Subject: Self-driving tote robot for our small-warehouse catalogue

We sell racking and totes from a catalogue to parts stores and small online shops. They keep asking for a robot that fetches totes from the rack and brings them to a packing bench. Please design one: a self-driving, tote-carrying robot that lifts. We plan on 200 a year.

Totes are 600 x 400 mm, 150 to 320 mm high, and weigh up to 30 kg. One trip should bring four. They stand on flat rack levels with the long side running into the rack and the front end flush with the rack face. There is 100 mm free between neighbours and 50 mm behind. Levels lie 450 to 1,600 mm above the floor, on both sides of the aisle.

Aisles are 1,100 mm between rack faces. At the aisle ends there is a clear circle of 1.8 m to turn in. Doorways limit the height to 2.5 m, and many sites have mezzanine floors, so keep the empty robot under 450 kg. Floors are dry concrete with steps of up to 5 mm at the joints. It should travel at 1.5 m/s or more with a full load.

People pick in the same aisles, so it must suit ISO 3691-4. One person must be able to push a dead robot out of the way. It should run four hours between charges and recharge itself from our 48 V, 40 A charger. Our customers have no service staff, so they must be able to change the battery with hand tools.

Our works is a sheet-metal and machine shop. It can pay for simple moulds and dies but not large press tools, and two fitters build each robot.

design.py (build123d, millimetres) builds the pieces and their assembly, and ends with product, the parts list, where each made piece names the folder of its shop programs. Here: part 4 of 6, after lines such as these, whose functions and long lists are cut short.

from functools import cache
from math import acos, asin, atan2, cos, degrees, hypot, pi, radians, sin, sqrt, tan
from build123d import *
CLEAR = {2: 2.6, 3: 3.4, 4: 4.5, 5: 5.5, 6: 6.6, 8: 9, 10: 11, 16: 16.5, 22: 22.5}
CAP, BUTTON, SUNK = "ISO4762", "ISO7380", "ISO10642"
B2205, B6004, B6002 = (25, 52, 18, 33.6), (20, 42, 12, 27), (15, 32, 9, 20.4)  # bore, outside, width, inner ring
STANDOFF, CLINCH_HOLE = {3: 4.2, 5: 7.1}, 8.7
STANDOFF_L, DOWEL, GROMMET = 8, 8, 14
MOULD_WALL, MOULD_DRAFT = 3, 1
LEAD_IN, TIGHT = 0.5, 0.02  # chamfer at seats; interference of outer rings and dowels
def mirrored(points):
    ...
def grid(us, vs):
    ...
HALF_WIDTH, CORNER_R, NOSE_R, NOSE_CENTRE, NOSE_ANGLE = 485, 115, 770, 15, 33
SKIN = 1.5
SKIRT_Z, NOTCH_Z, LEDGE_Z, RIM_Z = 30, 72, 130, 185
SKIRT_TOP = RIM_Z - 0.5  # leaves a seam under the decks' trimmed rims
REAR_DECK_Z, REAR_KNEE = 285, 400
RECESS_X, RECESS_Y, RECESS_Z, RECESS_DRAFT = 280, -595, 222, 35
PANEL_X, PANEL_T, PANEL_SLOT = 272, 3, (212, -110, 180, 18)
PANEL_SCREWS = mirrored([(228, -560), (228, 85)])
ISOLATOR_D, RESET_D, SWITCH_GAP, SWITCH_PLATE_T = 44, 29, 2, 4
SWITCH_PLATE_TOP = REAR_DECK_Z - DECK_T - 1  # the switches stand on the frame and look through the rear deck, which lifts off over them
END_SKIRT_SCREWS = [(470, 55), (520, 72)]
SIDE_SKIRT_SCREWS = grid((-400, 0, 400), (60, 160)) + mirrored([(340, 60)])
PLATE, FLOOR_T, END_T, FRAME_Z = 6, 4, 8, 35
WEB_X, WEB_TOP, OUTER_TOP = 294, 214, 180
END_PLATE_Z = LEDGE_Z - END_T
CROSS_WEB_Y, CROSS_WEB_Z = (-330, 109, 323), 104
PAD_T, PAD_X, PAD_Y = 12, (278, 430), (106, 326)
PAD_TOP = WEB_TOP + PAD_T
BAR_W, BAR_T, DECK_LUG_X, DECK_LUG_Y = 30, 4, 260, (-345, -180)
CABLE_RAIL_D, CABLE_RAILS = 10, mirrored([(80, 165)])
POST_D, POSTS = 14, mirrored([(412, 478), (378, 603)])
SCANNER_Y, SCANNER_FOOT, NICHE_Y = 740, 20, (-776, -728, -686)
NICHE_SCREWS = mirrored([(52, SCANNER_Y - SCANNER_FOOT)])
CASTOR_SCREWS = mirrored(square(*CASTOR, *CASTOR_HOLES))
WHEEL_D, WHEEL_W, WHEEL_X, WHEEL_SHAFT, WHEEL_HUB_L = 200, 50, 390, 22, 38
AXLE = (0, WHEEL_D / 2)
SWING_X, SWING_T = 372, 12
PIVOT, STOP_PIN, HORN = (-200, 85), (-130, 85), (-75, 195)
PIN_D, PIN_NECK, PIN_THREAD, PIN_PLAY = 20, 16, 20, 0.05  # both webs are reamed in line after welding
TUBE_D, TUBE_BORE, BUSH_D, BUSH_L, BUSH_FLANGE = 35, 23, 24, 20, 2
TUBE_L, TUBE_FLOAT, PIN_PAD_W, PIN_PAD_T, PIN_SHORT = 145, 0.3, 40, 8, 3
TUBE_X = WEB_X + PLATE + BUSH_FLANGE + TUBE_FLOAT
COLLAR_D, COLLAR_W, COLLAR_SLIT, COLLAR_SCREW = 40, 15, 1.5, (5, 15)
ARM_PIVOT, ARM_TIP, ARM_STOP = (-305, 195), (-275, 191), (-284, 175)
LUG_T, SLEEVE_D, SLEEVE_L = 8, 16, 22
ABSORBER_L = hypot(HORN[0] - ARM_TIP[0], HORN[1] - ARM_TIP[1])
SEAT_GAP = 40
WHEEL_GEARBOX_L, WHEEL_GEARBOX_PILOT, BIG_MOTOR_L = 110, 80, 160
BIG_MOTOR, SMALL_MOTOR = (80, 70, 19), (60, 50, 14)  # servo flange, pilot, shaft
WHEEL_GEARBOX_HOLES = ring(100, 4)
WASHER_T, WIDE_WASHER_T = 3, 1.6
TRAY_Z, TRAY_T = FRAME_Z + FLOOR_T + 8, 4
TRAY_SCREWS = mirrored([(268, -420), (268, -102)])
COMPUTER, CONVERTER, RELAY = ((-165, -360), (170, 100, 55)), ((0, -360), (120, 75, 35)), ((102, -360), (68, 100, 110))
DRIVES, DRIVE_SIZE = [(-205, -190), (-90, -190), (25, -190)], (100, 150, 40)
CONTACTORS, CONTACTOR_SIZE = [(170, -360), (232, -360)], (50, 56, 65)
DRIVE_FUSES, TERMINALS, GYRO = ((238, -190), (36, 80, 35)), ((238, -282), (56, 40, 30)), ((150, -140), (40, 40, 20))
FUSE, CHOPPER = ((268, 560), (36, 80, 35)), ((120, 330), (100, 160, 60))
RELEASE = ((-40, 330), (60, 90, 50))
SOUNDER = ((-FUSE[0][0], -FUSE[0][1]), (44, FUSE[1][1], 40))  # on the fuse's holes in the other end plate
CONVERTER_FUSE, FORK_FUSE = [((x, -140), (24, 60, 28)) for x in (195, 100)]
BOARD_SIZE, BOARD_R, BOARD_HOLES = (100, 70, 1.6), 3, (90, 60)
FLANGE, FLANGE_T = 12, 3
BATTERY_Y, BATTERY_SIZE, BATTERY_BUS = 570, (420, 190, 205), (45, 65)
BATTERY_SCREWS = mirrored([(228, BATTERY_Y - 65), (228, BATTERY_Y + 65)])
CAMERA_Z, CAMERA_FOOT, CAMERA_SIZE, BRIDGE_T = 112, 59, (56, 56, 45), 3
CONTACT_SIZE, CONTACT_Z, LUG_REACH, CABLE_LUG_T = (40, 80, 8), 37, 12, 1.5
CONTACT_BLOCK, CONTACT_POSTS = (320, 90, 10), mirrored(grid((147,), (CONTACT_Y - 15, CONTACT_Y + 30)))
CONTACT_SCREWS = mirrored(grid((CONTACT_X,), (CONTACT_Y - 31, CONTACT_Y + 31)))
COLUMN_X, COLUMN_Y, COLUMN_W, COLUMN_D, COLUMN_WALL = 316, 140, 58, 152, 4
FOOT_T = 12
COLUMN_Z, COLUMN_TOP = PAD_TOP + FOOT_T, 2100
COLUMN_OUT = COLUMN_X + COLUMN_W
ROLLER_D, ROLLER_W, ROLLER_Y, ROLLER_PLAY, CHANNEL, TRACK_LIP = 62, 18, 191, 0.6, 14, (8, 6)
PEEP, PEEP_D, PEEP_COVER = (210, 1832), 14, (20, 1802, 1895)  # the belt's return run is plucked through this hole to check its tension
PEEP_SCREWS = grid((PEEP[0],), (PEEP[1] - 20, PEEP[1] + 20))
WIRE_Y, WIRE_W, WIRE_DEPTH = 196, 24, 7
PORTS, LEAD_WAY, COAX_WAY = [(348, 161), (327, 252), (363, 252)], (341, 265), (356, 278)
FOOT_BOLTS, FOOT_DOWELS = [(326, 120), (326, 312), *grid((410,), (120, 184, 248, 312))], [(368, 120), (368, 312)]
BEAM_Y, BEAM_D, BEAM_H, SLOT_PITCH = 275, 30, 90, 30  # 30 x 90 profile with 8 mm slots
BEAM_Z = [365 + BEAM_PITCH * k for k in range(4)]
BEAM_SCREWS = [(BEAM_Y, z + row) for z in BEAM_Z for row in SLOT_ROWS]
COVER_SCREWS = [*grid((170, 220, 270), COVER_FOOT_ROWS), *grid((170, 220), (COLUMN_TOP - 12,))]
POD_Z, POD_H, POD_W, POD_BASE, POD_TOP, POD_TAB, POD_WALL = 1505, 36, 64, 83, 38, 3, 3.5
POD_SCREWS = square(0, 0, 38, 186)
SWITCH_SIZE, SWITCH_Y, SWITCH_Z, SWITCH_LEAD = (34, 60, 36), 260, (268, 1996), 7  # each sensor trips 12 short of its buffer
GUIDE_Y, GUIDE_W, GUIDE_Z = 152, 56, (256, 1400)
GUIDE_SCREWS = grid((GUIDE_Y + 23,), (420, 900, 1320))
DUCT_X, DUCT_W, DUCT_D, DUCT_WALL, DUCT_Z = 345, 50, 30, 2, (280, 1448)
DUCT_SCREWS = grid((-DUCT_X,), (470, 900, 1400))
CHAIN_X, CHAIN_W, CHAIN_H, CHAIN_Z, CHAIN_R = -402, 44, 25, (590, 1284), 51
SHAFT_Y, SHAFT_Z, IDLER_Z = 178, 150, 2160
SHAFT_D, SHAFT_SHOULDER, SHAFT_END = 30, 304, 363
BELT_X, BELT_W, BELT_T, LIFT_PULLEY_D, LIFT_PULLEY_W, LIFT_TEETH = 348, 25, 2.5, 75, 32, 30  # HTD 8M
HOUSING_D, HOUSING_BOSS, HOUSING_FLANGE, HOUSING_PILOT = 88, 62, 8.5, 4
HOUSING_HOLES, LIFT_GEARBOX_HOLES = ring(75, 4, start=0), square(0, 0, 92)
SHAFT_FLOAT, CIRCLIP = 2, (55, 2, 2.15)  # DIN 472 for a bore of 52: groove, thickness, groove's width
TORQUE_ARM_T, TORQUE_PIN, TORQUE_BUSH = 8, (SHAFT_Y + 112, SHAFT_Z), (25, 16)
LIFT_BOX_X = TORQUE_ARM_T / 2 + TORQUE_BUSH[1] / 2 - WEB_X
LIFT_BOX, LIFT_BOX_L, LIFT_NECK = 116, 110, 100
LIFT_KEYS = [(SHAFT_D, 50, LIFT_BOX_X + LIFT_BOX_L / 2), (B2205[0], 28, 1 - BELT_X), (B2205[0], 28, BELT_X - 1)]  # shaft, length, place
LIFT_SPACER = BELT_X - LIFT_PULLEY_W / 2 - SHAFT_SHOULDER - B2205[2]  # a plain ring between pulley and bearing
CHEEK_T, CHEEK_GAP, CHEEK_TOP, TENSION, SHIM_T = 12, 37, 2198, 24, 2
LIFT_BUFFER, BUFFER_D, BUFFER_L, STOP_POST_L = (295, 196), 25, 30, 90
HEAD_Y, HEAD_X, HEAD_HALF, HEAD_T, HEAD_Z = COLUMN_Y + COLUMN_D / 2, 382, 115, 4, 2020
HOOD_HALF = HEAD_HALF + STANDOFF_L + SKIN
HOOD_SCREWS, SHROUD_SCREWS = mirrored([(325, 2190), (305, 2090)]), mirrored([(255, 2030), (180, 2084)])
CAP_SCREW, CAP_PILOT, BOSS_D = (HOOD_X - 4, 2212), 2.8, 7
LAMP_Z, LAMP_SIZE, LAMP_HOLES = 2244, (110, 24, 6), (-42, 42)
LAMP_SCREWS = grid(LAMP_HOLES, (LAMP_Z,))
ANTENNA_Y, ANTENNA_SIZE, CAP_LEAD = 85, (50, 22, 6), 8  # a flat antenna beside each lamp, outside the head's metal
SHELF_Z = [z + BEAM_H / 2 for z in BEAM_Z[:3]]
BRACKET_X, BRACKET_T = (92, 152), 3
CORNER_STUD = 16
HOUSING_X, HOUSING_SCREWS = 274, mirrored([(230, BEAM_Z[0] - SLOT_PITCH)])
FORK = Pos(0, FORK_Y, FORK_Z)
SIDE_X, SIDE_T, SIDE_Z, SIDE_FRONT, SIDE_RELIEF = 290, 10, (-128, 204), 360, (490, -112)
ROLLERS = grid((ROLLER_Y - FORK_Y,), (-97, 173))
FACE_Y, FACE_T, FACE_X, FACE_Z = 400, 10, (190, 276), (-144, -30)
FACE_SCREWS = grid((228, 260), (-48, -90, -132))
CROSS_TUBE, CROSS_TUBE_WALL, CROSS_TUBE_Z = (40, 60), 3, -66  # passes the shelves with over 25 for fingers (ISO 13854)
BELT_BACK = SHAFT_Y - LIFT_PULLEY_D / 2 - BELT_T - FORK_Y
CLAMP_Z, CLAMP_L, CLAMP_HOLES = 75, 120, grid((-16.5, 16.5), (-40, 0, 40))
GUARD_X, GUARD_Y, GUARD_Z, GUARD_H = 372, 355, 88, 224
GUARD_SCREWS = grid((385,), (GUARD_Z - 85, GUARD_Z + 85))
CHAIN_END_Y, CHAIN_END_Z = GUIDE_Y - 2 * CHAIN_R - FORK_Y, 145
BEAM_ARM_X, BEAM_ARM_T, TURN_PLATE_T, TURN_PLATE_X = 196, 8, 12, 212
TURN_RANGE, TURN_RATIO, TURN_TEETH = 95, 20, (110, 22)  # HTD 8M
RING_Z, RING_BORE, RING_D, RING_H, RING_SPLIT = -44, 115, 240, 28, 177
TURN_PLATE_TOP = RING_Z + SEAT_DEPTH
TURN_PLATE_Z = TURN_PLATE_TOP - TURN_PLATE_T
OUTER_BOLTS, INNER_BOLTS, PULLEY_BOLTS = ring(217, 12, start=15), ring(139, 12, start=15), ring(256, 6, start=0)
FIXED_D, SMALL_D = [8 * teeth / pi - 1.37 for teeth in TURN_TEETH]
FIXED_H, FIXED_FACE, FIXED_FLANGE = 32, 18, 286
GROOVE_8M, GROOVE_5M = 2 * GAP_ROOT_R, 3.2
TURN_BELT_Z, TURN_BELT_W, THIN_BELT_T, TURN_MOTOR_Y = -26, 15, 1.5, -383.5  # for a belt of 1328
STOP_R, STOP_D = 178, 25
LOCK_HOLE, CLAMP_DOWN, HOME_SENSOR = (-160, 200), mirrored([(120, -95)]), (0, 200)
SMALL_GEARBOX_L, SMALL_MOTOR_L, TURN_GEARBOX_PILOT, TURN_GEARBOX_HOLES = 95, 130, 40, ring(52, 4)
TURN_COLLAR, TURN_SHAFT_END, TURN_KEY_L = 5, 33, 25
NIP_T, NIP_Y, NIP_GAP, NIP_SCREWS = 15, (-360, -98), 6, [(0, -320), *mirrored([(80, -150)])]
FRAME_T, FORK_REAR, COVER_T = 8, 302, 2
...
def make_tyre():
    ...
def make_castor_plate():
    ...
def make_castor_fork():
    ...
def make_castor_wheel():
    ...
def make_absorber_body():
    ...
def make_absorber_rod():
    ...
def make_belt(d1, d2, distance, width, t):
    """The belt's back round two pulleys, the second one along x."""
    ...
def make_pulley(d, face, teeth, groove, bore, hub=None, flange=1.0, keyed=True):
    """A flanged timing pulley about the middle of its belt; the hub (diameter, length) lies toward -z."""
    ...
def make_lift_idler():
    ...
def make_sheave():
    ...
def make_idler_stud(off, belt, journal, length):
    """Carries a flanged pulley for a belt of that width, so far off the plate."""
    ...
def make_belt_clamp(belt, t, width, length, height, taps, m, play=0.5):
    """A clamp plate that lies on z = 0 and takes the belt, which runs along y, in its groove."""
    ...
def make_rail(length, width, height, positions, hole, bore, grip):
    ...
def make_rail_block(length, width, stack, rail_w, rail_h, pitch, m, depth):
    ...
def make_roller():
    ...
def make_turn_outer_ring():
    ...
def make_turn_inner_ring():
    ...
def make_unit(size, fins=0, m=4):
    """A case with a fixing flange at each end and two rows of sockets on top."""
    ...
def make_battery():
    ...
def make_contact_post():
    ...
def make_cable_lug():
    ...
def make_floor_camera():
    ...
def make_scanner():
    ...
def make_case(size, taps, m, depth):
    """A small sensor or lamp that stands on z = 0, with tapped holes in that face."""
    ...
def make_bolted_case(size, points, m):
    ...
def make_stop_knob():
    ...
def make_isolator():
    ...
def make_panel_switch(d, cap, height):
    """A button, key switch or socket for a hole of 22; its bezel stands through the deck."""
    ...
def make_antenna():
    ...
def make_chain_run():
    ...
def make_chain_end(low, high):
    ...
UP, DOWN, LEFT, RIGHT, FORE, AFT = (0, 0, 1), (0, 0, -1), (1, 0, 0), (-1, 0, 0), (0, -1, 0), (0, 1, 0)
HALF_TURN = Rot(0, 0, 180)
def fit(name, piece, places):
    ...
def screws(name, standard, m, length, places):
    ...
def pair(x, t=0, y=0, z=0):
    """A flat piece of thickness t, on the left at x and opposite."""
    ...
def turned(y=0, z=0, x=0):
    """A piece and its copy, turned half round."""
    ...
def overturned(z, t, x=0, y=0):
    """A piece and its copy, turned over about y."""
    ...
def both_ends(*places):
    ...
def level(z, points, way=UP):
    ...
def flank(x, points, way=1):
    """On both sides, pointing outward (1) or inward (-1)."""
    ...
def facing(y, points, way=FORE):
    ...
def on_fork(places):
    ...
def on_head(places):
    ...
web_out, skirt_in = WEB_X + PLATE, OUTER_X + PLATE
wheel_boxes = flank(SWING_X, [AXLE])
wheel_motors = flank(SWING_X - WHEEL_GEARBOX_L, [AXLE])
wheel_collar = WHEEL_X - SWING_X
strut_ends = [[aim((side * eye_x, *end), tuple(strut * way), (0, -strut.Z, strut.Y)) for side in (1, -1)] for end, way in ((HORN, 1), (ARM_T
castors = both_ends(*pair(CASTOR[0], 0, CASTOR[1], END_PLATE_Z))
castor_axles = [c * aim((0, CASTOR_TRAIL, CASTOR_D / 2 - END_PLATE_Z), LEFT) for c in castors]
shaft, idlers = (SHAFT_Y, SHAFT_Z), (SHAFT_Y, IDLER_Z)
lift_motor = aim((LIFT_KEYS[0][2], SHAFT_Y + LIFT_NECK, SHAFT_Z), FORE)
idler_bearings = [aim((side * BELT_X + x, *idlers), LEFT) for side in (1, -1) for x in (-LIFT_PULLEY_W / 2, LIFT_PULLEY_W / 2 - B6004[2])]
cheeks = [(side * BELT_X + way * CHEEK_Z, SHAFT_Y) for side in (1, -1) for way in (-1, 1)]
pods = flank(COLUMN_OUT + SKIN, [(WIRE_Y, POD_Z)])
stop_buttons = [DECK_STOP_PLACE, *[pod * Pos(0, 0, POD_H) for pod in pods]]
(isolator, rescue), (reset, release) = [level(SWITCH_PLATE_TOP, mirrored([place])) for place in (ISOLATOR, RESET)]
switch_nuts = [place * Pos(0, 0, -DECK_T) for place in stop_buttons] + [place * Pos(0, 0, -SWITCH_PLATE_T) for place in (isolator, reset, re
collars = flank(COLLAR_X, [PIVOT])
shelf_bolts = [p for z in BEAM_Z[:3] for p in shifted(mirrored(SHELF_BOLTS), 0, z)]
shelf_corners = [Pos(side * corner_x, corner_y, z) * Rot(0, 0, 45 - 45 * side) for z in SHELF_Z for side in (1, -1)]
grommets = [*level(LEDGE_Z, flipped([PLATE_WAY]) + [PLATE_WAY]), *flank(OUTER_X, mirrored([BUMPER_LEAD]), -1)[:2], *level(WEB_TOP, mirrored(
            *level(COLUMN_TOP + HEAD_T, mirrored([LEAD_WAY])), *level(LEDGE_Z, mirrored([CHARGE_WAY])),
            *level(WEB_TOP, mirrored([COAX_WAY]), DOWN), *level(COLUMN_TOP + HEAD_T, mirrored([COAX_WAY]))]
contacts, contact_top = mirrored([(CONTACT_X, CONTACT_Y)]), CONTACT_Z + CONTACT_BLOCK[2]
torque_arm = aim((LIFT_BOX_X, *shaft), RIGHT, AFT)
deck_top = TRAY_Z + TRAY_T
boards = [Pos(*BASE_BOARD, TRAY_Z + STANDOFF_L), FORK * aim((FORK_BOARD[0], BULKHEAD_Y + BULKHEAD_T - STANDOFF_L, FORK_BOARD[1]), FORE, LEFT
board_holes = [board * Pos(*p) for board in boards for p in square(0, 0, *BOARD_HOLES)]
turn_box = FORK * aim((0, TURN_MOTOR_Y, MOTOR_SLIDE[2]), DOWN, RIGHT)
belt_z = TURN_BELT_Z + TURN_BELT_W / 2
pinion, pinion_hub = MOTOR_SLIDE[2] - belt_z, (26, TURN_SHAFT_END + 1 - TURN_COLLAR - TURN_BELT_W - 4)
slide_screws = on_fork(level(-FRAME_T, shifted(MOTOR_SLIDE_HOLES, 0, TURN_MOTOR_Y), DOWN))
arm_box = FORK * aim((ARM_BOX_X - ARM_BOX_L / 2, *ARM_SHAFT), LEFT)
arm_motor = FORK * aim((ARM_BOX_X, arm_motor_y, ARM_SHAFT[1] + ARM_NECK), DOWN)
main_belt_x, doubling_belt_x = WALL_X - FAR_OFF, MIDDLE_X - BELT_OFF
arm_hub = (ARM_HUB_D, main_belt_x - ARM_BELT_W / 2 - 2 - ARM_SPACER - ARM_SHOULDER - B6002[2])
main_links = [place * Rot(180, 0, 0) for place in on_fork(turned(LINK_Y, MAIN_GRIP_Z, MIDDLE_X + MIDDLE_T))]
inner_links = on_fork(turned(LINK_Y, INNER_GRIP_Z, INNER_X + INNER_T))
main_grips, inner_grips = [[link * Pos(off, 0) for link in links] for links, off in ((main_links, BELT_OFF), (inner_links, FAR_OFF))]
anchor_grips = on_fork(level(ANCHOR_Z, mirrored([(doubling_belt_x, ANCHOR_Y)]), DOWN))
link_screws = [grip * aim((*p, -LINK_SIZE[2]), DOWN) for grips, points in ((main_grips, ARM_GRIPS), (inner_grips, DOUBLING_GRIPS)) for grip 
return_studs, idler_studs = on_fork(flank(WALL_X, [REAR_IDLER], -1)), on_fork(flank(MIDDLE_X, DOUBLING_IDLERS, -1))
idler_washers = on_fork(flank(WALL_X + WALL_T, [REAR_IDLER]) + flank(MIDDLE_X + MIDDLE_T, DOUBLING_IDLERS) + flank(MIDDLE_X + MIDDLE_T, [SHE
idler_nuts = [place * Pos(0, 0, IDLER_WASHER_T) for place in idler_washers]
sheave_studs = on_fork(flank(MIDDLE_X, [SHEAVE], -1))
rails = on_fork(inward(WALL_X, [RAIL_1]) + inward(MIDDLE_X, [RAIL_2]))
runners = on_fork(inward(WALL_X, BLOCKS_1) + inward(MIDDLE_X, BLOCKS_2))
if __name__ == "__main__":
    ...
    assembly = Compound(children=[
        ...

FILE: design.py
        *fit("End plate", make_end_plate(), both_ends(Pos(0, 0, END_PLATE_Z))),  # End plate
        *fit("Cross web", make_cross_web(), [place for y in CROSS_WEB_Y for place in turned(y, 0, web_out)]),  # Cross web
        *fit("Absorber lug", make_absorber_lug(), pair(SWING_X + SWING_T, LUG_T)),  # Absorber lug
        *fit("Mast pad", make_mast_pad(), overturned(WEB_TOP, PAD_T)),  # Mast pad
        *fit("Deck bar", make_deck_bar(), [Pos(0, y, WEB_TOP) for x, y in PANEL_SCREWS[:2]]),  # Deck bar
        *fit("Deck lug", make_deck_lug(), [place for y in DECK_LUG_Y for place in turned(y, WEB_TOP)]),  # Deck lug
        *fit("Cable rail", make_cable_rail(), [aim((0, y, z), LEFT) for y, z in CABLE_RAILS]),  # Cable rail
        *fit("Groove wall", make_groove_wall(), both_ends(*overturned((LEDGE_Z + SKIRT_TOP) / 2, 0))),  # Groove wall
        *fit("Deck post", make_deck_post(), level(LEDGE_Z, POSTS)),  # Deck post
        *fit("Switch plate", make_switch_plate(), overturned(SWITCH_PLATE_TOP - SWITCH_PLATE_T, SWITCH_PLATE_T)),  # Switch plate
        *fit("Grommet", make_round((GROMMET + 0.6, -PLATE, 0), (GROMMET + 4, 0, 1.5), bore=GROMMET - 4), grommets),  # Grommet
        # Castors
        *fit("Castor plate", make_castor_plate(), castors),  # Castor plate
        *fit("Castor fork", make_castor_fork(), castors),  # Castor fork
        *fit("Castor wheel", make_castor_wheel(), castor_axles),  # Castor wheel
        *screws("Castor screw", CAP, 8, 14, both_ends(*level(END_PLATE_Z - PLATE, CASTOR_SCREWS, DOWN))),  # Castor screw
        # Wheel units
        *fit("Swing plate", make_swing_plate(), pair(SWING_X, SWING_T)),  # Swing plate
        *fit("Pivot tube", make_pivot_tube(), flank(TUBE_X, [PIVOT])),  # Pivot tube
        *fit("Pivot bush", make_round((BUSH_D + 2 * TIGHT, -BUSH_L, 0), (28, 0, BUSH_FLANGE), bore=PIN_D), flank(TUBE_X, [PIVOT], -1) + flank(TUBE_X + TUBE_L, [PIVOT])),  # Pivot bush
        *fit("Pivot pin", make_pivot_pin(), flank(web_out, [PIVOT, STOP_PIN])),  # Pivot pin
        *fit("Pivot collar", make_clamp_collar(), collars),  # Pivot collar
        *screws("Collar screw", CAP, 6, 16, [collar * aim((*COLLAR_SCREW, COLLAR_W / 2), LEFT) for collar in collars]),  # Collar screw
        *fit("Pin washer", make_round((32, 0, WASHER_T), bore=8.4), flank(WEB_X, [PIVOT, STOP_PIN], -1)),  # Pin washer
        *screws("Pin screw", CAP, 8, 20, flank(WEB_X - WASHER_T, [PIVOT, STOP_PIN], -1)),  # Pin screw
        *fit("Wheel gearbox", make_planetary_case(90, WHEEL_GEARBOX_L, WHEEL_GEARBOX_PILOT, WHEEL_SHAFT, BIG_MOTOR, WHEEL_GEARBOX_HOLES, 6), wheel_boxes),  # Wheel gearbox
        *fit("Wheel output", make_planetary_output(90, WHEEL_GEARBOX_L, WHEEL_SHAFT, wheel_collar, wheel_collar + WHEEL_HUB_L - 1, 28, 8), wheel_boxes),  # Wheel output
        *fit("Wheel servo", make_servo(*BIG_MOTOR, BIG_MOTOR_L), wheel_motors),  # Wheel servo
        *fit("Wheel rotor", make_rotor(BIG_MOTOR, BIG_MOTOR_L, 30), wheel_motors),  # Wheel rotor
        *screws("Wheel gearbox screw", BUTTON, 6, 20, flank(SWING_X + SWING_T, shifted(WHEEL_GEARBOX_HOLES, *AXLE))),  # Wheel gearbox screw
        *fit("Wheel key", make_key(WHEEL_SHAFT, 28), flank(WHEEL_X + (WHEEL_HUB_L - 1) / 2, [AXLE])),  # Wheel key
        *fit("Wheel hub", make_wheel_hub(), flank(WHEEL_X, [AXLE])),  # Wheel hub
        *fit("Tyre", make_tyre(), flank(WHEEL_X, [AXLE])),  # Tyre
        *fit("Wheel washer", make_round((32, 0, WASHER_T), bore=8.4), flank(WHEEL_X + WHEEL_HUB_L, [AXLE])),  # Wheel washer
        *screws("Wheel screw", CAP, 8, 20, flank(WHEEL_X + WHEEL_HUB_L + WASHER_T, [AXLE])),  # Wheel screw
        *fit("Absorber body", make_absorber_body(), strut_ends[0]),  # Absorber body
        *fit("Absorber rod", make_absorber_rod(), strut_ends[1]),  # Absorber rod
        *fit("Absorber spring", make_round((42, SEAT_GAP, ABSORBER_L - SEAT_GAP), bore=28), strut_ends[0]),  # Absorber spring
        *fit("Adjusting arm", make_adjusting_arm(), pair(SWING_X, SWING_T)),  # Adjusting arm
        *fit("Eye sleeve", make_round((SLEEVE_D, 0, SLEEVE_L), bore=10.2), flank(SWING_X, [HORN, ARM_TIP], -1)),  # Eye sleeve
        *fit("Eye washer", make_round((20, 0, 2), bore=10.5), flank(SWING_X - SLEEVE_L, [HORN, ARM_TIP], -1)),  # Eye washer
        *screws("Eye screw", CAP, 10, 35, flank(SWING_X - SLEEVE_L - 2, [HORN, ARM_TIP], -1)),  # Eye screw
        *fit("Arm stop", make_round((DOWEL, 0, 20)), flank(SWING_X, [ARM_STOP])),  # Arm stop
        *screws("Arm pivot screw", CAP, 8, 20, flank(SWING_X + SWING_T + LUG_T, [ARM_PIVOT])),  # Arm pivot screw
        # Lift drive
        *fit("Lift gearbox", make_angle_case(LIFT_BOX, LIFT_BOX_L, LIFT_NECK, SHAFT_D, BIG_MOTOR, LIFT_GEARBOX_HOLES, 8, below(0)), [aim((LIFT_BOX_X, *shaft), LEFT, AFT)]),  # Lift gearbox
        *fit("Lift output", make_hollow_output(LIFT_BOX, LIFT_BOX_L, SHAFT_D), [aim((LIFT_BOX_X, *shaft), LEFT)]),  # Lift output
        *fit("Lift servo", make_servo(*BIG_MOTOR, BIG_MOTOR_L), [lift_motor]),  # Lift servo
        *fit("Lift rotor", make_rotor(BIG_MOTOR, BIG_MOTOR_L, LIFT_NECK - 0.31 * LIFT_BOX - 0.5), [lift_motor]),  # Lift rotor
        *fit("Torque arm", make_torque_arm(), [torque_arm]),  # Torque arm
        *screws("Lift gearbox screw", SUNK, 8, 20, [torque_arm * Pos(*p, TORQUE_ARM_T) for p in LIFT_GEARBOX_HOLES]),  # Lift gearbox screw
        *fit("Torque bush", make_round((TORQUE_BUSH[0], 0, TORQUE_BUSH[1]), bore=8), [aim((-WEB_X, *TORQUE_PIN), LEFT)]),  # Torque bush
        *screws("Torque screw", CAP, 8, 20, [aim((-web_out, *TORQUE_PIN), RIGHT)]),  # Torque screw
        *fit("Lift shaft", make_lift_shaft(), [aim((0, *shaft), LEFT)]),  # Lift shaft
        *fit("Lift shaft key", make_key(*LIFT_KEYS[0][:2]), [aim((LIFT_KEYS[0][2], *shaft), LEFT)]),  # Lift shaft key
        *fit("Bearing housing", make_bearing_housing(), flank(web_out, [shaft])),  # Bearing housing
        *fit("Lift bearing inner", make_inner_ring(B2205), flank(SHAFT_SHOULDER, [shaft])),  # Lift bearing inner
        *fit("Lift bearing outer", make_outer_ring(B2205), flank(SHAFT_SHOULDER, [shaft])),  # Lift bearing outer
        *fit("Bearing shim", make_round((B2205[1] - 0.1, 0, SHAFT_FLOAT), bore=45), [aim((-x, *shaft), RIGHT) for x in (SHAFT_SHOULDER + B2205[2], SHAFT_SHOULDER - SHAFT_FLOAT)]),  # Bearing shim
        *fit("Bearing circlip", make_circlip(), [aim((SHAFT_FLOAT - SHAFT_SHOULDER, *shaft), LEFT)]),  # Bearing circlip
        *screws("Housing screw", CAP, 5, 14, flank(web_out + HOUSING_FLANGE, shifted(HOUSING_HOLES, *shaft))),  # Housing screw
        *fit("Lift spacer", make_round((33, 0, LIFT_SPACER), bore=B2205[0] + 0.1), flank(SHAFT_SHOULDER + B2205[2], [shaft])),  # Lift spacer
        *fit("Lift pulley key", make_key(*LIFT_KEYS[2][:2]), flank(LIFT_KEYS[2][2], [shaft])),  # Lift pulley key
        *fit("Lift pulley", make_pulley(LIFT_PULLEY_D, LIFT_PULLEY_W - 4, LIFT_TEETH, GROOVE_8M, B2205[0], flange=2), flank(BELT_X, [shaft])),  # Lift pulley
        *fit("Lift washer", make_round((32, 0, WASHER_T), bore=8.4), flank(SHAFT_END + 1, [shaft])),  # Lift washer
        *screws("Lift shaft screw", CAP, 8, 18, flank(SHAFT_END + 1 + WASHER_T, [shaft])),  # Lift shaft screw
        *fit("Lift belt", make_belt(LIFT_PULLEY_D, LIFT_PULLEY_D, IDLER_Z - SHAFT_Z, BELT_W, BELT_T), flank(BELT_X, [shaft])),  # Lift belt
        *fit("Lower buffer", make_buffer(BUFFER_D, BUFFER_L, 6, 10), level(PAD_TOP, mirrored([LIFT_BUFFER]))),  # Lower buffer
        # Electrics in the base
        *fit("Electronics plate", make_electronics_plate(), [Pos(0, 0, TRAY_Z)]),  # Electronics plate
        *fit("Plate spacer", make_round((10, 0, TRAY_Z - FRAME_Z - FLOOR_T), bore=4.3), level(FRAME_Z + FLOOR_T, TRAY_SCREWS)),  # Plate spacer
        *screws("Plate screw", BUTTON, 4, 16, level(deck_top, TRAY_SCREWS)),  # Plate screw
        *fit("Computer", make_unit(COMPUTER[1], 14), level(deck_top, [COMPUTER[0]])),  # Computer
        *fit("Converter", make_unit(CONVERTER[1], 10), level(deck_top, [CONVERTER[0]])),  # Converter
        *fit("Safety relay", make_unit(RELAY[1]), level(deck_top, [RELAY[0]])),  # Safety relay
        *fit("Drive fuses", make_unit(DRIVE_FUSES[1]), level(deck_top, [DRIVE_FUSES[0]])),  # Drive fuses
        *fit("Base terminals", make_unit(TERMINALS[1]), level(deck_top, [TERMINALS[0]])),  # Base terminals
        *fit("Converter fuse", make_unit(CONVERTER_FUSE[1]), level(deck_top, [CONVERTER_FUSE[0]])),  # Converter fuse
        *fit("Fork fuse", make_unit(FORK_FUSE[1]), level(deck_top, [FORK_FUSE[0]])),  # Fork fuse
        *fit("Inertial sensor", make_unit(GYRO[1]), level(deck_top, [GYRO[0]])),  # Inertial sensor
        *fit("Base drive", make_unit(DRIVE_SIZE, 10), level(deck_top, DRIVES)),  # Base drive
        *fit("Contactor", make_unit(CONTACTOR_SIZE), level(deck_top, CONTACTORS)),  # Contactor
        *screws("Unit screw", BUTTON, 4, 8, level(deck_top + FLANGE_T, BASE_UNIT_SCREWS)),  # Unit screw
        *fit("Main fuse", make_unit(FUSE[1]), level(LEDGE_Z, [FUSE[0]])),  # Main fuse
        *fit("Sounder", make_unit(SOUNDER[1]), level(LEDGE_Z, [SOUNDER[0]])),  # Sounder
        *fit("Brake chopper", make_unit(CHOPPER[1], 10), level(FRAME_Z + FLOOR_T, [CHOPPER[0]])),  # Brake chopper
        *fit("Brake release", make_unit(RELEASE[1]), level(FRAME_Z + FLOOR_T, [RELEASE[0]])),  # Brake release
        *screws("Frame unit screw", BUTTON, 4, 8, level(LEDGE_Z + FLANGE_T, flange_holes(*FUSE) + flange_holes(*SOUNDER)) + level(FRAME_Z + FLOOR_T + FLANGE_T, flange_holes(*CHOPPER) + flange_holes(*RELEASE))),  # Frame unit screw
        *fit("IO board", make_io_board(), boards),  # IO board
        *fit("Board standoff", make_round((STANDOFF[3], 0, STANDOFF_L), bore=3), [hole * Pos(0, 0, -STANDOFF_L) for hole in board_holes]),  # Board standoff
        *screws("Board screw", BUTTON, 3, 6, [hole * Pos(0, 0, BOARD_SIZE[2]) for hole in board_holes]),  # Board screw
        *fit("Camera bridge", make_camera_bridge(), [Pos(0, 0, FRAME_Z + FLOOR_T)]),  # Camera bridge
        *screws("Bridge screw", BUTTON, 4, 8, level(FRAME_Z + FLOOR_T + BRIDGE_T, CAMERA_FEET)),  # Bridge screw
        *fit("Floor camera", make_floor_camera(), [Pos(0, 0, CAMERA_Z)]),  # Floor camera
        *screws("Floor camera screw", BUTTON, 3, 6, level(CAMERA_Z + FLANGE_T, CAMERA_SCREWS)),  # Floor camera screw
        *fit("Battery", make_battery(), [Pos(0, BATTERY_Y, LEDGE_Z)]),  # Battery
        *screws("Battery screw", CAP, 8, 12, level(LEDGE_Z + 4, BATTERY_SCREWS)),  # Battery screw
        *fit("Scanner niche", make_scanner_niche(), [Pos(0, 0, LEDGE_Z), Pos(0, 0, LEDGE_Z) * HALF_TURN]),  # Scanner niche
        *fit("Scanner", make_scanner(), [end * Pos(0, -SCANNER_Y, LEDGE_Z + MOULD_WALL) for end in (Pos(), HALF_TURN)]),  # Scanner
        *screws("Scanner screw", CAP, 5, 14, level(LEDGE_Z + 7, flipped(NICHE_SCREWS) + NICHE_SCREWS)),  # Scanner screw
        *fit("Contact post", make_contact_post(), level(END_PLATE_Z, CONTACT_POSTS, DOWN)),  # Contact post
        *fit("Contact block", make_contact_block(), [Pos(0, 0, CONTACT_Z)]),  # Contact block
        *fit("Charging contact", make_charging_contact(), level(CONTACT_Z, contacts, DOWN)),  # Charging contact
        *screws("Contact screw", SUNK, 5, 25, level(CONTACT_Z - CONTACT_SIZE[2], CONTACT_SCREWS, DOWN)),  # Contact screw
        *fit("Contact washer", make_round((10, 0, 1), bore=5.3), level(contact_top, CONTACT_SCREWS)),  # Contact washer
        *fit("Contact nut", make_nut(5, 8, 4.7), level(contact_top + 1, CONTACT_SCREWS)),  # Contact nut
        *fit("Cable lug", make_cable_lug(), level(CONTACT_Z, contacts)),  # Cable lug
        *fit("Lug washer", make_round((14, 0, CABLE_LUG_T), bore=6.4), level(CONTACT_Z + CABLE_LUG_T, contacts)),  # Lug washer
        *screws("Lug screw", CAP, 6, 10, level(CONTACT_Z + 2 * CABLE_LUG_T, contacts)),  # Lug screw
        *fit("Contact block washer", make_round((18, 0, WIDE_WASHER_T), bore=6.4), level(CONTACT_Z, CONTACT_POSTS, DOWN)),  # Contact block washer
        *screws("Contact block screw", BUTTON, 6, 20, level(CONTACT_Z - WIDE_WASHER_T, CONTACT_POSTS, DOWN)),  # Contact block screw
        # The base's skin
        *fit("End skirt", make_end_skirt(), [HALF_TURN]),  # End skirt
        *fit("Tail skirt", make_tail_skirt(), [Pos()]),  # Tail skirt
        *fit("Bumper", make_bumper(), both_ends(Pos())),  # Bumper
        *screws("End skirt screw", BUTTON, 5, 8, flank(HALF_WIDTH, mirrored(END_SKIRT_SCREWS))),  # End skirt screw
        *fit("Side skirt", make_side_skirt(), pair(skirt_in, SKIN)),  # Side skirt
        *screws("Side skirt screw", BUTTON, 5, 8, flank(HALF_WIDTH, SIDE_SKIRT_SCREWS)),  # Side skirt screw
        *fit("Front deck", make_front_deck(), [Pos()]),  # Front deck
        *fit("Rear deck", make_rear_deck(), [Pos()]),  # Rear deck
        *screws("Rear deck screw", BUTTON, 5, 12, level(REAR_DECK_Z, POSTS)),  # Rear deck screw
        *fit("Corner light", make_corner_light(), corner_places(-1) + corner_places(1)),  # Corner light
        *fit("Deck panel", make_deck_panel(), [Pos(0, 0, RECESS_Z)]),  # Deck panel
        *fit("Lift housing", make_lift_housing(), [Pos()]),  # Lift housing
        *screws("Panel screw", BUTTON, 4, 14, level(RECESS_Z + PANEL_T, PANEL_SCREWS[::2]) + level(RECESS_Z + PANEL_T + SKIN, PANEL_SCREWS[1::2])),  # Panel screw
        *fit("Slot nut", make_slot_nut(), [aim((x, BEAM_Y - BEAM_D / 2 + 2.2, z), FORE) for x, z in HOUSING_SCREWS]),  # Slot nut
        *screws("Lift housing screw", BUTTON, 5, 10, facing(BEAM_Y - BEAM_D / 2 - SKIN, HOUSING_SCREWS)),  # Lift housing screw
        *fit("Stop switch", make_round((22, -30, 0), (60, 0, 1.5), (30, 1.5, 10)), stop_buttons),  # Stop switch
        *fit("Stop knob", make_stop_knob(), stop_buttons),  # Stop knob
        *fit("Isolator", make_isolator(), [isolator]),  # Isolator
        *fit("Reset button", make_panel_switch(RESET_D, 22, 6), [reset]),  # Reset button
        *fit("Rescue socket", make_panel_switch(ISOLATOR_D, 34, 10), [rescue]),  # Rescue socket
        *fit("Release key", make_panel_switch(RESET_D, 16, 8), [release]),  # Release key
        *fit("Switch nut", make_nut(22, 27, 5), [place * Rot(180, 0, 0) for place in switch_nuts]),  # Switch nut
        # Mast
        *fit("Left column", make_left_column(), [Pos()]),  # Left column
        *fit("Right column", make_right_column(), [Pos()]),  # Right column
        *fit("Peep cover", make_peep_cover(), turned(PEEP[0], 0, COLUMN_X + CHANNEL)),  # Peep cover
        *screws("Peep cover screw", SUNK, 2, 4, flank(COLUMN_X + CHANNEL - SKIN, PEEP_SCREWS, -1)),  # Peep cover screw
        *fit("Beam", make_beam(), [Pos(0, BEAM_Y, z) for z in BEAM_Z]),  # Beam
        *screws("Beam screw", CAP, 8, 20, flank(COLUMN_X + COLUMN_WALL, BEAM_SCREWS)),  # Beam screw
        *fit("Foot plate", make_foot_plate(), overturned(PAD_TOP, FOOT_T)),  # Foot plate
        *screws("Column foot screw", CAP, 8, 30, level(PAD_TOP, mirrored(PORTS), DOWN)),  # Column foot screw
        *fit("Foot dowel", make_round((DOWEL, 0, 20)), level(PAD_TOP - 10, mirrored(FOOT_DOWELS)[::3])),  # Foot dowel
        *fit("Foot washer", make_round((20, 0, 2), bore=10.5), level(COLUMN_Z, mirrored(FOOT_BOLTS))),  # Foot washer
        *screws("Foot bolt", CAP, 10, 25, level(COLUMN_Z + 2, mirrored(FOOT_BOLTS))),  # Foot bolt
        *fit("Left column cover", make_left_column_cover(), pair(COLUMN_OUT, SKIN)[:1]),  # Left column cover
        *fit("Right column cover", make_right_column_cover(), pair(COLUMN_OUT, SKIN)[1:]),  # Right column cover
        *screws("Column cover screw", BUTTON, 4, 6, flank(COLUMN_OUT + SKIN, COVER_SCREWS)),  # Column cover screw
        *fit("Stop pod", make_stop_pod(), pods),  # Stop pod
        *screws("Pod screw", BUTTON, 4, 10, flank(COLUMN_OUT + SKIN + POD_TAB, shifted(POD_SCREWS, WIRE_Y, POD_Z))),  # Pod screw
        *fit("Limit sensor", make_bolted_case(SWITCH_SIZE, grid((0,), (-20, 20)), 4), [aim((-COLUMN_X, SWITCH_Y, z), LEFT) for z in SWITCH_Z]),  # Limit sensor
        *screws("Limit sensor screw", CAP, 4, 40, [aim((SWITCH_SIZE[2] - COLUMN_X, *p), LEFT) for p in SWITCH_SCREWS]),  # Limit sensor screw
        *fit("Chain guide", make_chain_guide(), [Pos()]),  # Chain guide
        *screws("Guide screw", BUTTON, 4, 8, flank(COLUMN_OUT + SKIN + 2, GUIDE_SCREWS)[len(GUIDE_SCREWS):]),  # Guide screw
        *fit("Cable duct", make_cable_duct(), [Pos(-DUCT_X, COLUMN_Y + COLUMN_D)]),  # Cable duct
        *screws("Duct screw", BUTTON, 4, 6, facing(COLUMN_Y + COLUMN_D + DUCT_WALL, DUCT_SCREWS, AFT)),  # Duct screw
        *fit("Drag chain", make_chain_run(), [Pos(CHAIN_X, GUIDE_Y)]),  # Drag chain
        *fit("Chain bracket", make_chain_end(CHAIN_Z[1] - CHAIN_SCREWS[0][1], GUIDE_Z[1] - CHAIN_SCREWS[0][1]), [Pos(CHAIN_X, GUIDE_Y, CHAIN_SCREWS[0][1])]),  # Chain bracket
        *screws("Chain bracket screw", BUTTON, 4, 12, facing(GUIDE_Y - 3, CHAIN_SCREWS)),  # Chain bracket screw
        *fit("Chain bracket nut", make_lock_nut(4), facing(GUIDE_Y + 2, CHAIN_SCREWS, AFT)),  # Chain bracket nut
        # Head
        *fit("Head beam", make_head_beam(), [Pos(0, HEAD_Y)]),  # Head beam

        *fit("Idler cheek", make_idler_cheek(), level(IDLER_Z, cheeks)),  # Idler cheek
        *fit("Stop post", make_stop_post(), level(COLUMN_TOP - STOP_POST_L, mirrored([LIFT_BUFFER]))),  # Stop post
        *fit("Upper buffer", make_buffer(BUFFER_D, BUFFER_L, 6, 10), level(COLUMN_TOP - STOP_POST_L, mirrored([LIFT_BUFFER]), DOWN)),  # Upper buffer
        *screws("Head screw", CAP, 8, 25, level(COLUMN_TOP + HEAD_T, mirrored(PORTS))),  # Head screw
        *fit("Lift idler", make_lift_idler(), flank(BELT_X, [idlers])),  # Lift idler
        *fit("Idler bearing inner", make_inner_ring(B6004), idler_bearings),  # Idler bearing inner
        *fit("Idler bearing outer", make_outer_ring(B6004), idler_bearings),  # Idler bearing outer
        *fit("Idler shim", make_round((26, 0, SHIM_T), bore=20.1), [aim((side * BELT_X + way * LIFT_PULLEY_W / 2, *idlers), (way, 0, 0)) for side in (1, -1) for way in (-1, 1)]),  # Idler shim
        *fit("Idler axle", make_idler_axle(), flank(BELT_X, [idlers])),  # Idler axle
        *fit("Tension nut", make_nut(6, 10, 3), level(IDLER_Z + TENSION, cheeks, DOWN)),  # Tension nut
        *fit("Tension screw", make_hex_bolt(6, 45, 10, 4), level(CHEEK_TOP, cheeks)),  # Tension screw
        *fit("Head shroud", make_head_shroud(), on_head([Pos()])),  # Head shroud
        *fit("Hood standoff", make_round((STANDOFF[5], 0, STANDOFF_L), bore=5), on_head(facing(-HEAD_HALF, HOOD_SCREWS))),  # Hood standoff
        *screws("Shroud screw", BUTTON, 4, 6, on_head(facing(-HEAD_HALF - SKIN, SHROUD_SCREWS))),  # Shroud screw
        *fit("Head cap", make_head_cap(), on_head([Pos()])),  # Head cap
        *fit("Cap screw", make_tapping_screw(3.5, 9.5), on_head(facing(-HEAD_HALF - SKIN, mirrored([CAP_SCREW])))),  # Cap screw
        *fit("Head lamp", make_case((LAMP_SIZE[1], LAMP_SIZE[0], LAMP_SIZE[2]), grid((0,), LAMP_HOLES), 3, 4.5), on_head([aim((CAP_SCREW[0] + MOULD_WALL, 0, LAMP_Z), LEFT)])),  # Head lamp
        *screws("Lamp screw", BUTTON, 3, 6, on_head([aim((CAP_SCREW[0], y, z), RIGHT) for y, z in LAMP_SCREWS])),  # Lamp screw
        *fit("Antenna", make_antenna(), on_head([aim((CAP_SCREW[0] + MOULD_WALL, ANTENNA_Y, LAMP_Z), LEFT)])),  # Antenna
        *fit("Head hood", make_head_hood(), [Pos(0, HEAD_Y)]),  # Head hood
        *screws("Hood screw", BUTTON, 5, 8, on_head(facing(-HOOD_HALF, HOOD_SCREWS))),  # Hood screw
        # Shelves
        *fit("Shelf", make_shelf(), [Pos(0, 0, z) for z in SHELF_Z]),  # Shelf
        *fit("Left bracket", make_left_bracket(), [Pos(0, 0, z) for z in BEAM_Z[:3]]),  # Left bracket
        *fit("Right bracket", make_right_bracket(), [Pos(0, 0, z) for z in BEAM_Z[:3]]),  # Right bracket
        *fit("Shelf corner", make_shelf_corner(), shelf_corners),  # Shelf corner
        *fit("Corner stud", make_round((3, 0, 10)), [corner * aim((CORNER_STUD, CORNER_STUD, SKIN), DOWN) for corner in shelf_corners]),  # Corner stud
        *fit("Corner nut", make_lock_nut(3), [corner * aim((CORNER_STUD, CORNER_STUD, -MOULD_WALL), DOWN) for corner in shelf_corners]),  # Corner nut
        *fit("Shelf nut", make_round((CLINCH_HOLE, -0.9, 0), (11, 0, 4), bore=6), facing(BEAM_Y + BEAM_D / 2 + BRACKET_T, shelf_bolts, AFT)),  # Shelf nut
        *fit("Shelf bolt", make_flanged_screw(6, 40, 13.6, 1.2), facing(BEAM_Y - BEAM_D / 2, shelf_bolts)),  # Shelf bolt
        # Carriage
        *fit("Cross tube", make_cross_tube(), [FORK * Pos(0, FACE_Y + FACE_T + CROSS_TUBE[0] / 2, CROSS_TUBE_Z)]),  # Cross tube
        *fit("Carriage side", make_carriage_side(), on_fork(pair(SIDE_X, SIDE_T))),  # Carriage side
        *fit("Face plate", make_face_plate(), on_fork(turned(FACE_Y + FACE_T / 2))),  # Face plate
        *fit("Belt lug", make_belt_lug(), on_fork(turned(BELT_BACK - LUG_T / 2, CLAMP_Z))),  # Belt lug
        *fit("Chain arm", make_chain_arm(), [FORK * Pos(0, CHAIN_END_Y)]),  # Chain arm
        *fit("Guide roller", make_roller(), on_fork(flank(SIDE_X + SIDE_T, ROLLERS))),  # Guide roller
        *fit("Roller nut", make_nut(16, 24, 8), on_fork(flank(SIDE_X, ROLLERS, -1))),  # Roller nut
        *fit("Lift belt clamp", make_belt_clamp(BELT_W, BELT_T, 42, CLAMP_L, 9, CLAMP_HOLES, 4), on_fork(facing(BELT_BACK, mirrored([(BELT_X, CLAMP_Z)]), AFT))),  # Lift belt clamp
        *screws("Lift clamp screw", CAP, 4, 16, on_fork(facing(BELT_BACK - LUG_T, mirrored(shifted(CLAMP_HOLES, BELT_X, CLAMP_Z))))),  # Lift clamp screw
        *fit("Chain end", make_chain_end(-40, 15), [FORK * Pos(CHAIN_X, CHAIN_END_Y, CHAIN_END_Z)]),  # Chain end
        *screws("Chain end screw", BUTTON, 4, 10, on_fork(facing(CHAIN_END_Y - 3, CHAIN_END_SCREWS))),  # Chain end screw
        *fit("Carriage guard", make_carriage_guard(), on_fork(overturned(GUARD_Z, 0))),  # Carriage guard
        *screws("Guard screw", BUTTON, 5, 10, on_fork(flank(SIDE_X - SKIN, GUARD_SCREWS, -1))),  # Guard screw
        # Cantilever and fork turn
        *fit("Turn plate", make_turn_plate(), [FORK * Pos(0, 0, TURN_PLATE_Z)]),  # Turn plate
        *fit("Cantilever arm", make_cantilever_arm(), on_fork(pair(BEAM_ARM_X, BEAM_ARM_T))),  # Cantilever arm
        *fit("Flange plate", make_flange_plate(), on_fork(turned(FACE_Y - FACE_T / 2))),  # Flange plate
        *screws("Flange screw", CAP, 8, 18, on_fork(facing(FACE_Y - FACE_T, mirrored(FACE_SCREWS)))),  # Flange screw
        *fit("Turn outer ring", make_turn_outer_ring(), [FORK * Pos(0, 0, RING_Z)]),  # Turn outer ring
        *fit("Turn inner ring", make_turn_inner_ring(), [FORK * Pos(0, 0, RING_Z)]),  # Turn inner ring
        *screws("Outer ring screw", CAP, 8, 30, on_fork(level(RING_Z + RING_H - 9, OUTER_BOLTS))),  # Outer ring screw
        *fit("Fixed pulley", make_fixed_pulley(), [FORK * Pos(0, 0, TURN_PLATE_TOP)]),  # Fixed pulley
        *screws("Fixed pulley screw", SUNK, 5, 40, on_fork(level(TURN_PLATE_TOP + FIXED_H, PULLEY_BOLTS))),  # Fixed pulley screw
        *fit("Turn stop", make_buffer(STOP_D, 14, 8, 12), on_fork(level(TURN_PLATE_TOP, TURN_STOPS))),  # Turn stop
        *fit("Home sensor", make_bolted_case((28, 12, 14), mirrored([(10, 0)]), 3), on_fork(level(TURN_PLATE_TOP, [HOME_SENSOR]))),  # Home sensor
        *screws("Home sensor screw", CAP, 3, 20, on_fork(level(TURN_PLATE_TOP + 14, HOME_SCREWS))),  # Home sensor screw
        *fit("Turn hub", make_turn_hub(), [FORK * Pos(0, 0, RING_Z + RING_H)]),  # Turn hub
        *fit("Underframe", make_underframe(), [FORK]),  # Underframe
        *screws("Inner ring screw", SUNK, 8, 35, on_fork(level(0, INNER_BOLTS))),  # Inner ring screw
        *fit("Turn dog", make_turn_dog(), [FORK * Pos(0, STOP_R)]),  # Turn dog
        *screws("Dog screw", BUTTON, 8, 25, on_fork(level(0, [(0, STOP_R)]))),  # Dog screw
        *fit("Motor slide", make_motor_slide(), [FORK * Pos(0, TURN_MOTOR_Y)]),  # Motor slide
        *fit("Slide washer", make_round((10, 0, 1), bore=5.3), slide_screws),  # Slide washer
        *screws("Slide screw", CAP, 5, 14, [place * Pos(0, 0, 1) for place in slide_screws]),  # Slide screw
        *fit("Turn gearbox", make_planetary_case(60, SMALL_GEARBOX_L, TURN_GEARBOX_PILOT, 14, SMALL_MOTOR, TURN_GEARBOX_HOLES, 5), [turn_box]),  # Turn gearbox
        *fit("Turn output", make_planetary_output(60, SMALL_GEARBOX_L, 14, TURN_COLLAR, TURN_SHAFT_END, TURN_KEY_L, 5), [turn_box]),  # Turn output
        *fit("Turn servo", make_servo(*SMALL_MOTOR, SMALL_MOTOR_L), [turn_box * Pos(0, 0, -SMALL_GEARBOX_L)]),  # Turn servo
        *fit("Turn rotor", make_rotor(SMALL_MOTOR, SMALL_MOTOR_L, 30), [turn_box * Pos(0, 0, -SMALL_GEARBOX_L)]),  # Turn rotor
        *screws("Turn gearbox screw", CAP, 5, 14, on_fork(level(0, shifted(TURN_GEARBOX_HOLES, 0, TURN_MOTOR_Y), DOWN))),  # Turn gearbox screw
        *fit("Turn key", make_key(14, TURN_KEY_L), [turn_box * Pos(0, 0, (TURN_COLLAR + TURN_SHAFT_END) / 2)]),  # Turn key
        *fit("Turn pulley", make_pulley(SMALL_D, TURN_BELT_W + 2, TURN_TEETH[1], GROOVE_8M, 14, pinion_hub), [turn_box * Pos(0, 0, pinion)]),  # Turn pulley
        *fit("Turn washer", make_round((20, 0, 1.5), bore=5.3), [turn_box * Pos(0, 0, TURN_SHAFT_END + 1)]),  # Turn washer
        *screws("Turn pulley screw", BUTTON, 5, 12, [turn_box * Pos(0, 0, TURN_SHAFT_END + 2.5)]),  # Turn pulley screw
        *fit("Turn belt", make_belt(FIXED_D, SMALL_D, -TURN_MOTOR_Y, TURN_BELT_W, BELT_T), [FORK * aim((0, 0, belt_z), UP, FORE)]),  # Turn belt
        *fit("Nip guard", make_nip_guard(), [FORK * Pos(0, 0, -FRAME_T - NIP_T)]),  # Nip guard
        *screws("Nip guard screw", BUTTON, 4, 20, on_fork(level(-FRAME_T - NIP_T, NIP_SCREWS, DOWN))),  # Nip guard screw
        # Arm drive
        *fit("Arm gearbox", make_angle_case(ARM_BOX, ARM_BOX_L, ARM_NECK, ARM_SHAFT_D, SMALL_MOTOR, shifted(ARM_BOX_SCREWS, -ARM_BOX_X, -ARM_SHAFT[0]), 5, Plane(aim((-ARM_BOX / 2, 0, ARM_BOX_L / 2), RIGHT)), HYPOID_OFFSET), [arm_box]),  # Arm gearbox
        *fit("Arm output", make_hollow_output(ARM_BOX, ARM_BOX_L, ARM_SHAFT_D), [arm_box]),  # Arm output
        *fit("Arm servo", make_servo(*SMALL_MOTOR, ARM_MOTOR_L), [arm_motor]),  # Arm servo
        *fit("Arm rotor", make_rotor(SMALL_MOTOR, ARM_MOTOR_L, ARM_NECK - 0.31 * ARM_BOX - 0.5), [arm_motor]),  # Arm rotor
        *screws("Arm gearbox screw", CAP, 5, 16, on_fork(level(-FRAME_T, ARM_BOX_SCREWS, DOWN))),  # Arm gearbox screw
        *fit("Arm shaft", make_arm_shaft(), [FORK * aim((0, *ARM_SHAFT), LEFT)]),  # Arm shaft
        *fit("Arm shaft key", make_key(*ARM_KEYS[0][:2]), [FORK * aim((ARM_BOX_X, *ARM_SHAFT), LEFT)]),  # Arm shaft key
        *fit("Pillow block", make_pillow_block(), on_fork([aim((side * PILLOW_X, *ARM_SHAFT), (-side, 0, 0), (0, -side, 0)) for side in (1, -1)])),  # Pillow block
        *fit("Arm bearing inner", make_inner_ring(B6002), on_fork(flank(ARM_SHOULDER, [ARM_SHAFT]))),  # Arm bearing inner
        *fit("Arm bearing outer", make_outer_ring(B6002), on_fork(flank(ARM_SHOULDER, [ARM_SHAFT]))),  # Arm bearing outer
        *screws("Pillow screw", CAP, 5, 18, on_fork(level(-FRAME_T, mirrored(PILLOW_SCREWS), DOWN))),  # Pillow screw
        *fit("Arm spacer", make_round((20, 0, ARM_SPACER), bore=B6002[0] + 0.1), on_fork(flank(ARM_SHOULDER + B6002[2], [ARM_SHAFT]))),  # Arm spacer
        *fit("Arm pulley key", make_key(*ARM_KEYS[2][:2]), on_fork(flank(ARM_KEYS[2][2], [ARM_SHAFT]))),  # Arm pulley key
        *fit("Arm pulley", make_pulley(ARM_PULLEY_D, ARM_BELT_W + 2, ARM_TEETH, GROOVE_5M, B6002[0], arm_hub), on_fork(flank(main_belt_x, [ARM_SHAFT]))),  # Arm pulley
        *fit("Arm washer", make_round((20, 0, 1.5), bore=5.3), on_fork(flank(ARM_SHAFT_END + 1, [ARM_SHAFT]))),  # Arm washer
        *screws("Arm shaft screw", BUTTON, 5, 12, on_fork(flank(ARM_SHAFT_END + 2.5, [ARM_SHAFT]))),  # Arm shaft screw
        # Tray
        *fit("Cable cover", make_cable_cover(), [FORK * TUNNEL]),  # Cable cover
        *screws("Cable cover screw", BUTTON, 3, 6, on_fork(level(TUNNEL_T, TUNNEL_SCREWS))),  # Cable cover screw
        *fit("Tray rail", make_rail(SLIDE_L, 12, 8, [y - SLIDE_Y for x, y in SLIDE_SCREWS[:5]], 3.5, 6, 3.5), on_fork(pair(SLIDE_X, 0, SLIDE_Y))),  # Tray rail
        *fit("Tray block", make_rail_block(45, 27, SLIDE_H, 12, 8, 20, 3, 4.2), on_fork(level(0, SLIDE_BLOCKS))),  # Tray block
        *screws("Tray rail screw", CAP, 3, 10, on_fork(level(3.5, SLIDE_SCREWS))),  # Tray rail screw
        *fit("Tray stop", make_buffer(END_STOP_D, 20, 4, 6), on_fork(level(0, mirrored(TRAY_STOPS)))),  # Tray stop
        *fit("Tote tray", make_tote_tray(), [FORK * Pos(0, 0, SLIDE_H)]),  # Tote tray
        *screws("Tote tray screw", SUNK, 3, 6, on_fork(level(SLIDE_H + TOTE_TRAY_T, TOTE_TRAY_SCREWS))),  # Tote tray screw
        *fit("Spring anchor", make_spring_post(), on_fork(level(0, mirrored([(SPRING_X, SPRING_Y[1])])) + level(SLIDE_H, mirrored([(SPRING_X, SPRING_Y[0])]), DOWN))),  # Spring anchor
        *fit("Tray spring", make_tray_spring(), on_fork(facing(SPRING_Y[0] + 2, mirrored([(SPRING_X, SPRING_Z)]), AFT))),  # Tray spring
        # Arms
        *fit("Fork wall", make_fork_wall(), on_fork(pair(WALL_X, WALL_T))),  # Fork wall
        *screws("Wall screw", CAP, 4, 18, on_fork(level(-FRAME_T, mirrored(WALL_SCREWS), DOWN))),  # Wall screw
        *fit("Wall post", make_wall_post(), on_fork([place for y in WALL_POSTS for place in turned(y, 0, WALL_X + WALL_T)])),  # Wall post
        *screws("Post screw", SUNK, 6, 20, on_fork(flank(WALL_X + WALL_T + WALL_POST_SIZE[0], POST_SCREWS))),  # Post screw
        *screws("Post foot screw", CAP, 6, 20, on_fork(level(-FRAME_T, mirrored(POST_FEET), DOWN))),  # Post foot screw
        *fit("Arm rail", make_rail(RAIL_L, RAIL_W, RAIL_W, RAIL_HOLES, CLEAR[4], 7.5, RAIL_GRIP), rails),  # Arm rail
        *fit("Arm block", make_rail_block(BLOCK_L, BLOCK_W, RAIL_STACK, RAIL_W, RAIL_W, BLOCK_HOLES, 4, 6), runners),  # Arm block
        *screws("Wall rail screw", CAP, 4, 16, on_fork(flank(WALL_X - RAIL_GRIP, RAIL_1_SCREWS, -1))),  # Wall rail screw
        *fit("Wall stop", make_buffer(END_STOP_D, 15, 4, 6), on_fork(flank(WALL_X, END_STOPS_1, -1))),  # Wall stop
        *fit("Middle arm", make_middle_arm(), on_fork(pair(MIDDLE_X, MIDDLE_T))),  # Middle arm
        *screws("Middle block screw", BUTTON, 4, 10, on_fork(flank(MIDDLE_X, BLOCK_1_SCREWS, -1))),  # Middle block screw
        *screws("Middle rail screw", CAP, 4, 16, on_fork(flank(MIDDLE_X - RAIL_GRIP, RAIL_2_SCREWS, -1))),  # Middle rail screw
        *fit("Middle stop", make_buffer(END_STOP_D, 15, 4, 6), on_fork(flank(MIDDLE_X, END_STOPS_2, -1))),  # Middle stop
        *fit("Tray catch", make_buffer(END_STOP_D, 15, 4, 6), on_fork(flank(MIDDLE_X, [TRAY_CATCH], -1))),  # Tray catch
        *fit("Return stud", make_idler_stud(FAR_OFF, ARM_BELT_W, 12, RETURN_STUD_L), return_studs),  # Return stud
        *fit("Idler stud", make_idler_stud(BELT_OFF, DOUBLING_BELT_W, 8, IDLER_STUD_L), idler_studs),  # Idler stud
        *fit("Sheave stud", make_idler_stud(BELT_OFF, DOUBLING_BELT_W, 8, IDLER_STUD_L), sheave_studs),  # Sheave stud
        *fit("Cable sheave", make_sheave(), [stud * Pos(0, 0, BELT_OFF) for stud in sheave_studs]),  # Cable sheave
        *fit("Idler washer", make_round((16, 0, IDLER_WASHER_T), bore=8.4), idler_washers),  # Idler washer
        *fit("Return nut", make_lock_nut(8), idler_nuts[:2]),  # Return nut
        *fit("Idler nut", make_nut(8, 13, 4), idler_nuts[2:]),  # Idler nut
        *fit("Return idler", make_pulley(ARM_PULLEY_D, ARM_BELT_W + 2, ARM_TEETH, GROOVE_5M, 12.06, keyed=False), [stud * Pos(0, 0, FAR_OFF) for stud in return_studs]),  # Return idler
        *fit("Arm idler", make_pulley(DOUBLING_D, DOUBLING_BELT_W + 2, DOUBLING_TEETH, GROOVE_5M, 8.06, keyed=False), [stud * Pos(0, 0, BELT_OFF) for stud in idler_studs]),  # Arm idler
        *fit("Arm belt", make_belt(ARM_PULLEY_D, ARM_PULLEY_D, REAR_IDLER[0] - ARM_SHAFT[0], ARM_BELT_W, THIN_BELT_T), on_fork([aim((side * main_belt_x, *ARM_SHAFT), LEFT, AFT) for side in (1, -1)])),  # Arm belt
        *fit("Doubling belt", make_belt(DOUBLING_D, DOUBLING_D, DOUBLING_IDLERS[1][0] - DOUBLING_IDLERS[0][0], DOUBLING_BELT_W, THIN_BELT_T), on_fork([aim((side * doubling_belt_x, *DOUBLING_IDLERS[0]), LEFT, AFT) for side in (1, -1)])),  # Doubling belt
        *fit("Belt link", make_belt_link(), main_links),  # Belt link
        *fit("Doubling link", make_doubling_link(), inner_links),  # Doubling link
        *fit("Belt anchor", make_belt_anchor(), on_fork(turned(ANCHOR_Y, ANCHOR_Z, WALL_X))),  # Belt anchor
        *fit("Arm belt clamp", make_belt_clamp(ARM_BELT_W, THIN_BELT_T, *LINK_SIZE[:2], GRIP_T, ARM_GRIPS, 3, 0.2), main_grips),  # Arm belt clamp
        *fit("Doubling clamp", make_belt_clamp(DOUBLING_BELT_W, THIN_BELT_T, DOUBLING_CLAMP_W, LINK_SIZE[1], GRIP_T, DOUBLING_GRIPS, 3), inner_grips + anchor_grips),  # Doubling clamp
        *screws("Link clamp screw", CAP, 3, 18, link_screws),  # Link clamp screw
        *screws("Anchor clamp screw", CAP, 3, 18, [grip * aim((*p, -ANCHOR_H), DOWN) for grip in anchor_grips for p in DOUBLING_GRIPS]),  # Anchor clamp screw
        *screws("Main link screw", BUTTON, 4, 14, on_fork(flank(MIDDLE_X, MAIN_LINK_SCREWS, -1))),  # Main link screw
        *screws("Inner link screw", BUTTON, 4, 14, on_fork(flank(INNER_X, INNER_LINK_SCREWS, -1))),  # Inner link screw
        *screws("Anchor screw", SUNK, 4, 16, on_fork(flank(WALL_X + WALL_T, ANCHOR_SCREWS))),  # Anchor screw
        *fit("Inner arm", make_inner_arm(), on_fork(pair(INNER_X, INNER_T))),  # Inner arm
        *fit("Arm rib", make_arm_rib(), on_fork(overturned(FINGER_Z, 0, INNER_X + INNER_T))),  # Arm rib
        *screws("Arm rib screw", BUTTON, 4, 8, on_fork(flank(INNER_X + INNER_T + ARM_RIB_WALL, ARM_RIB_SCREWS))),  # Arm rib screw
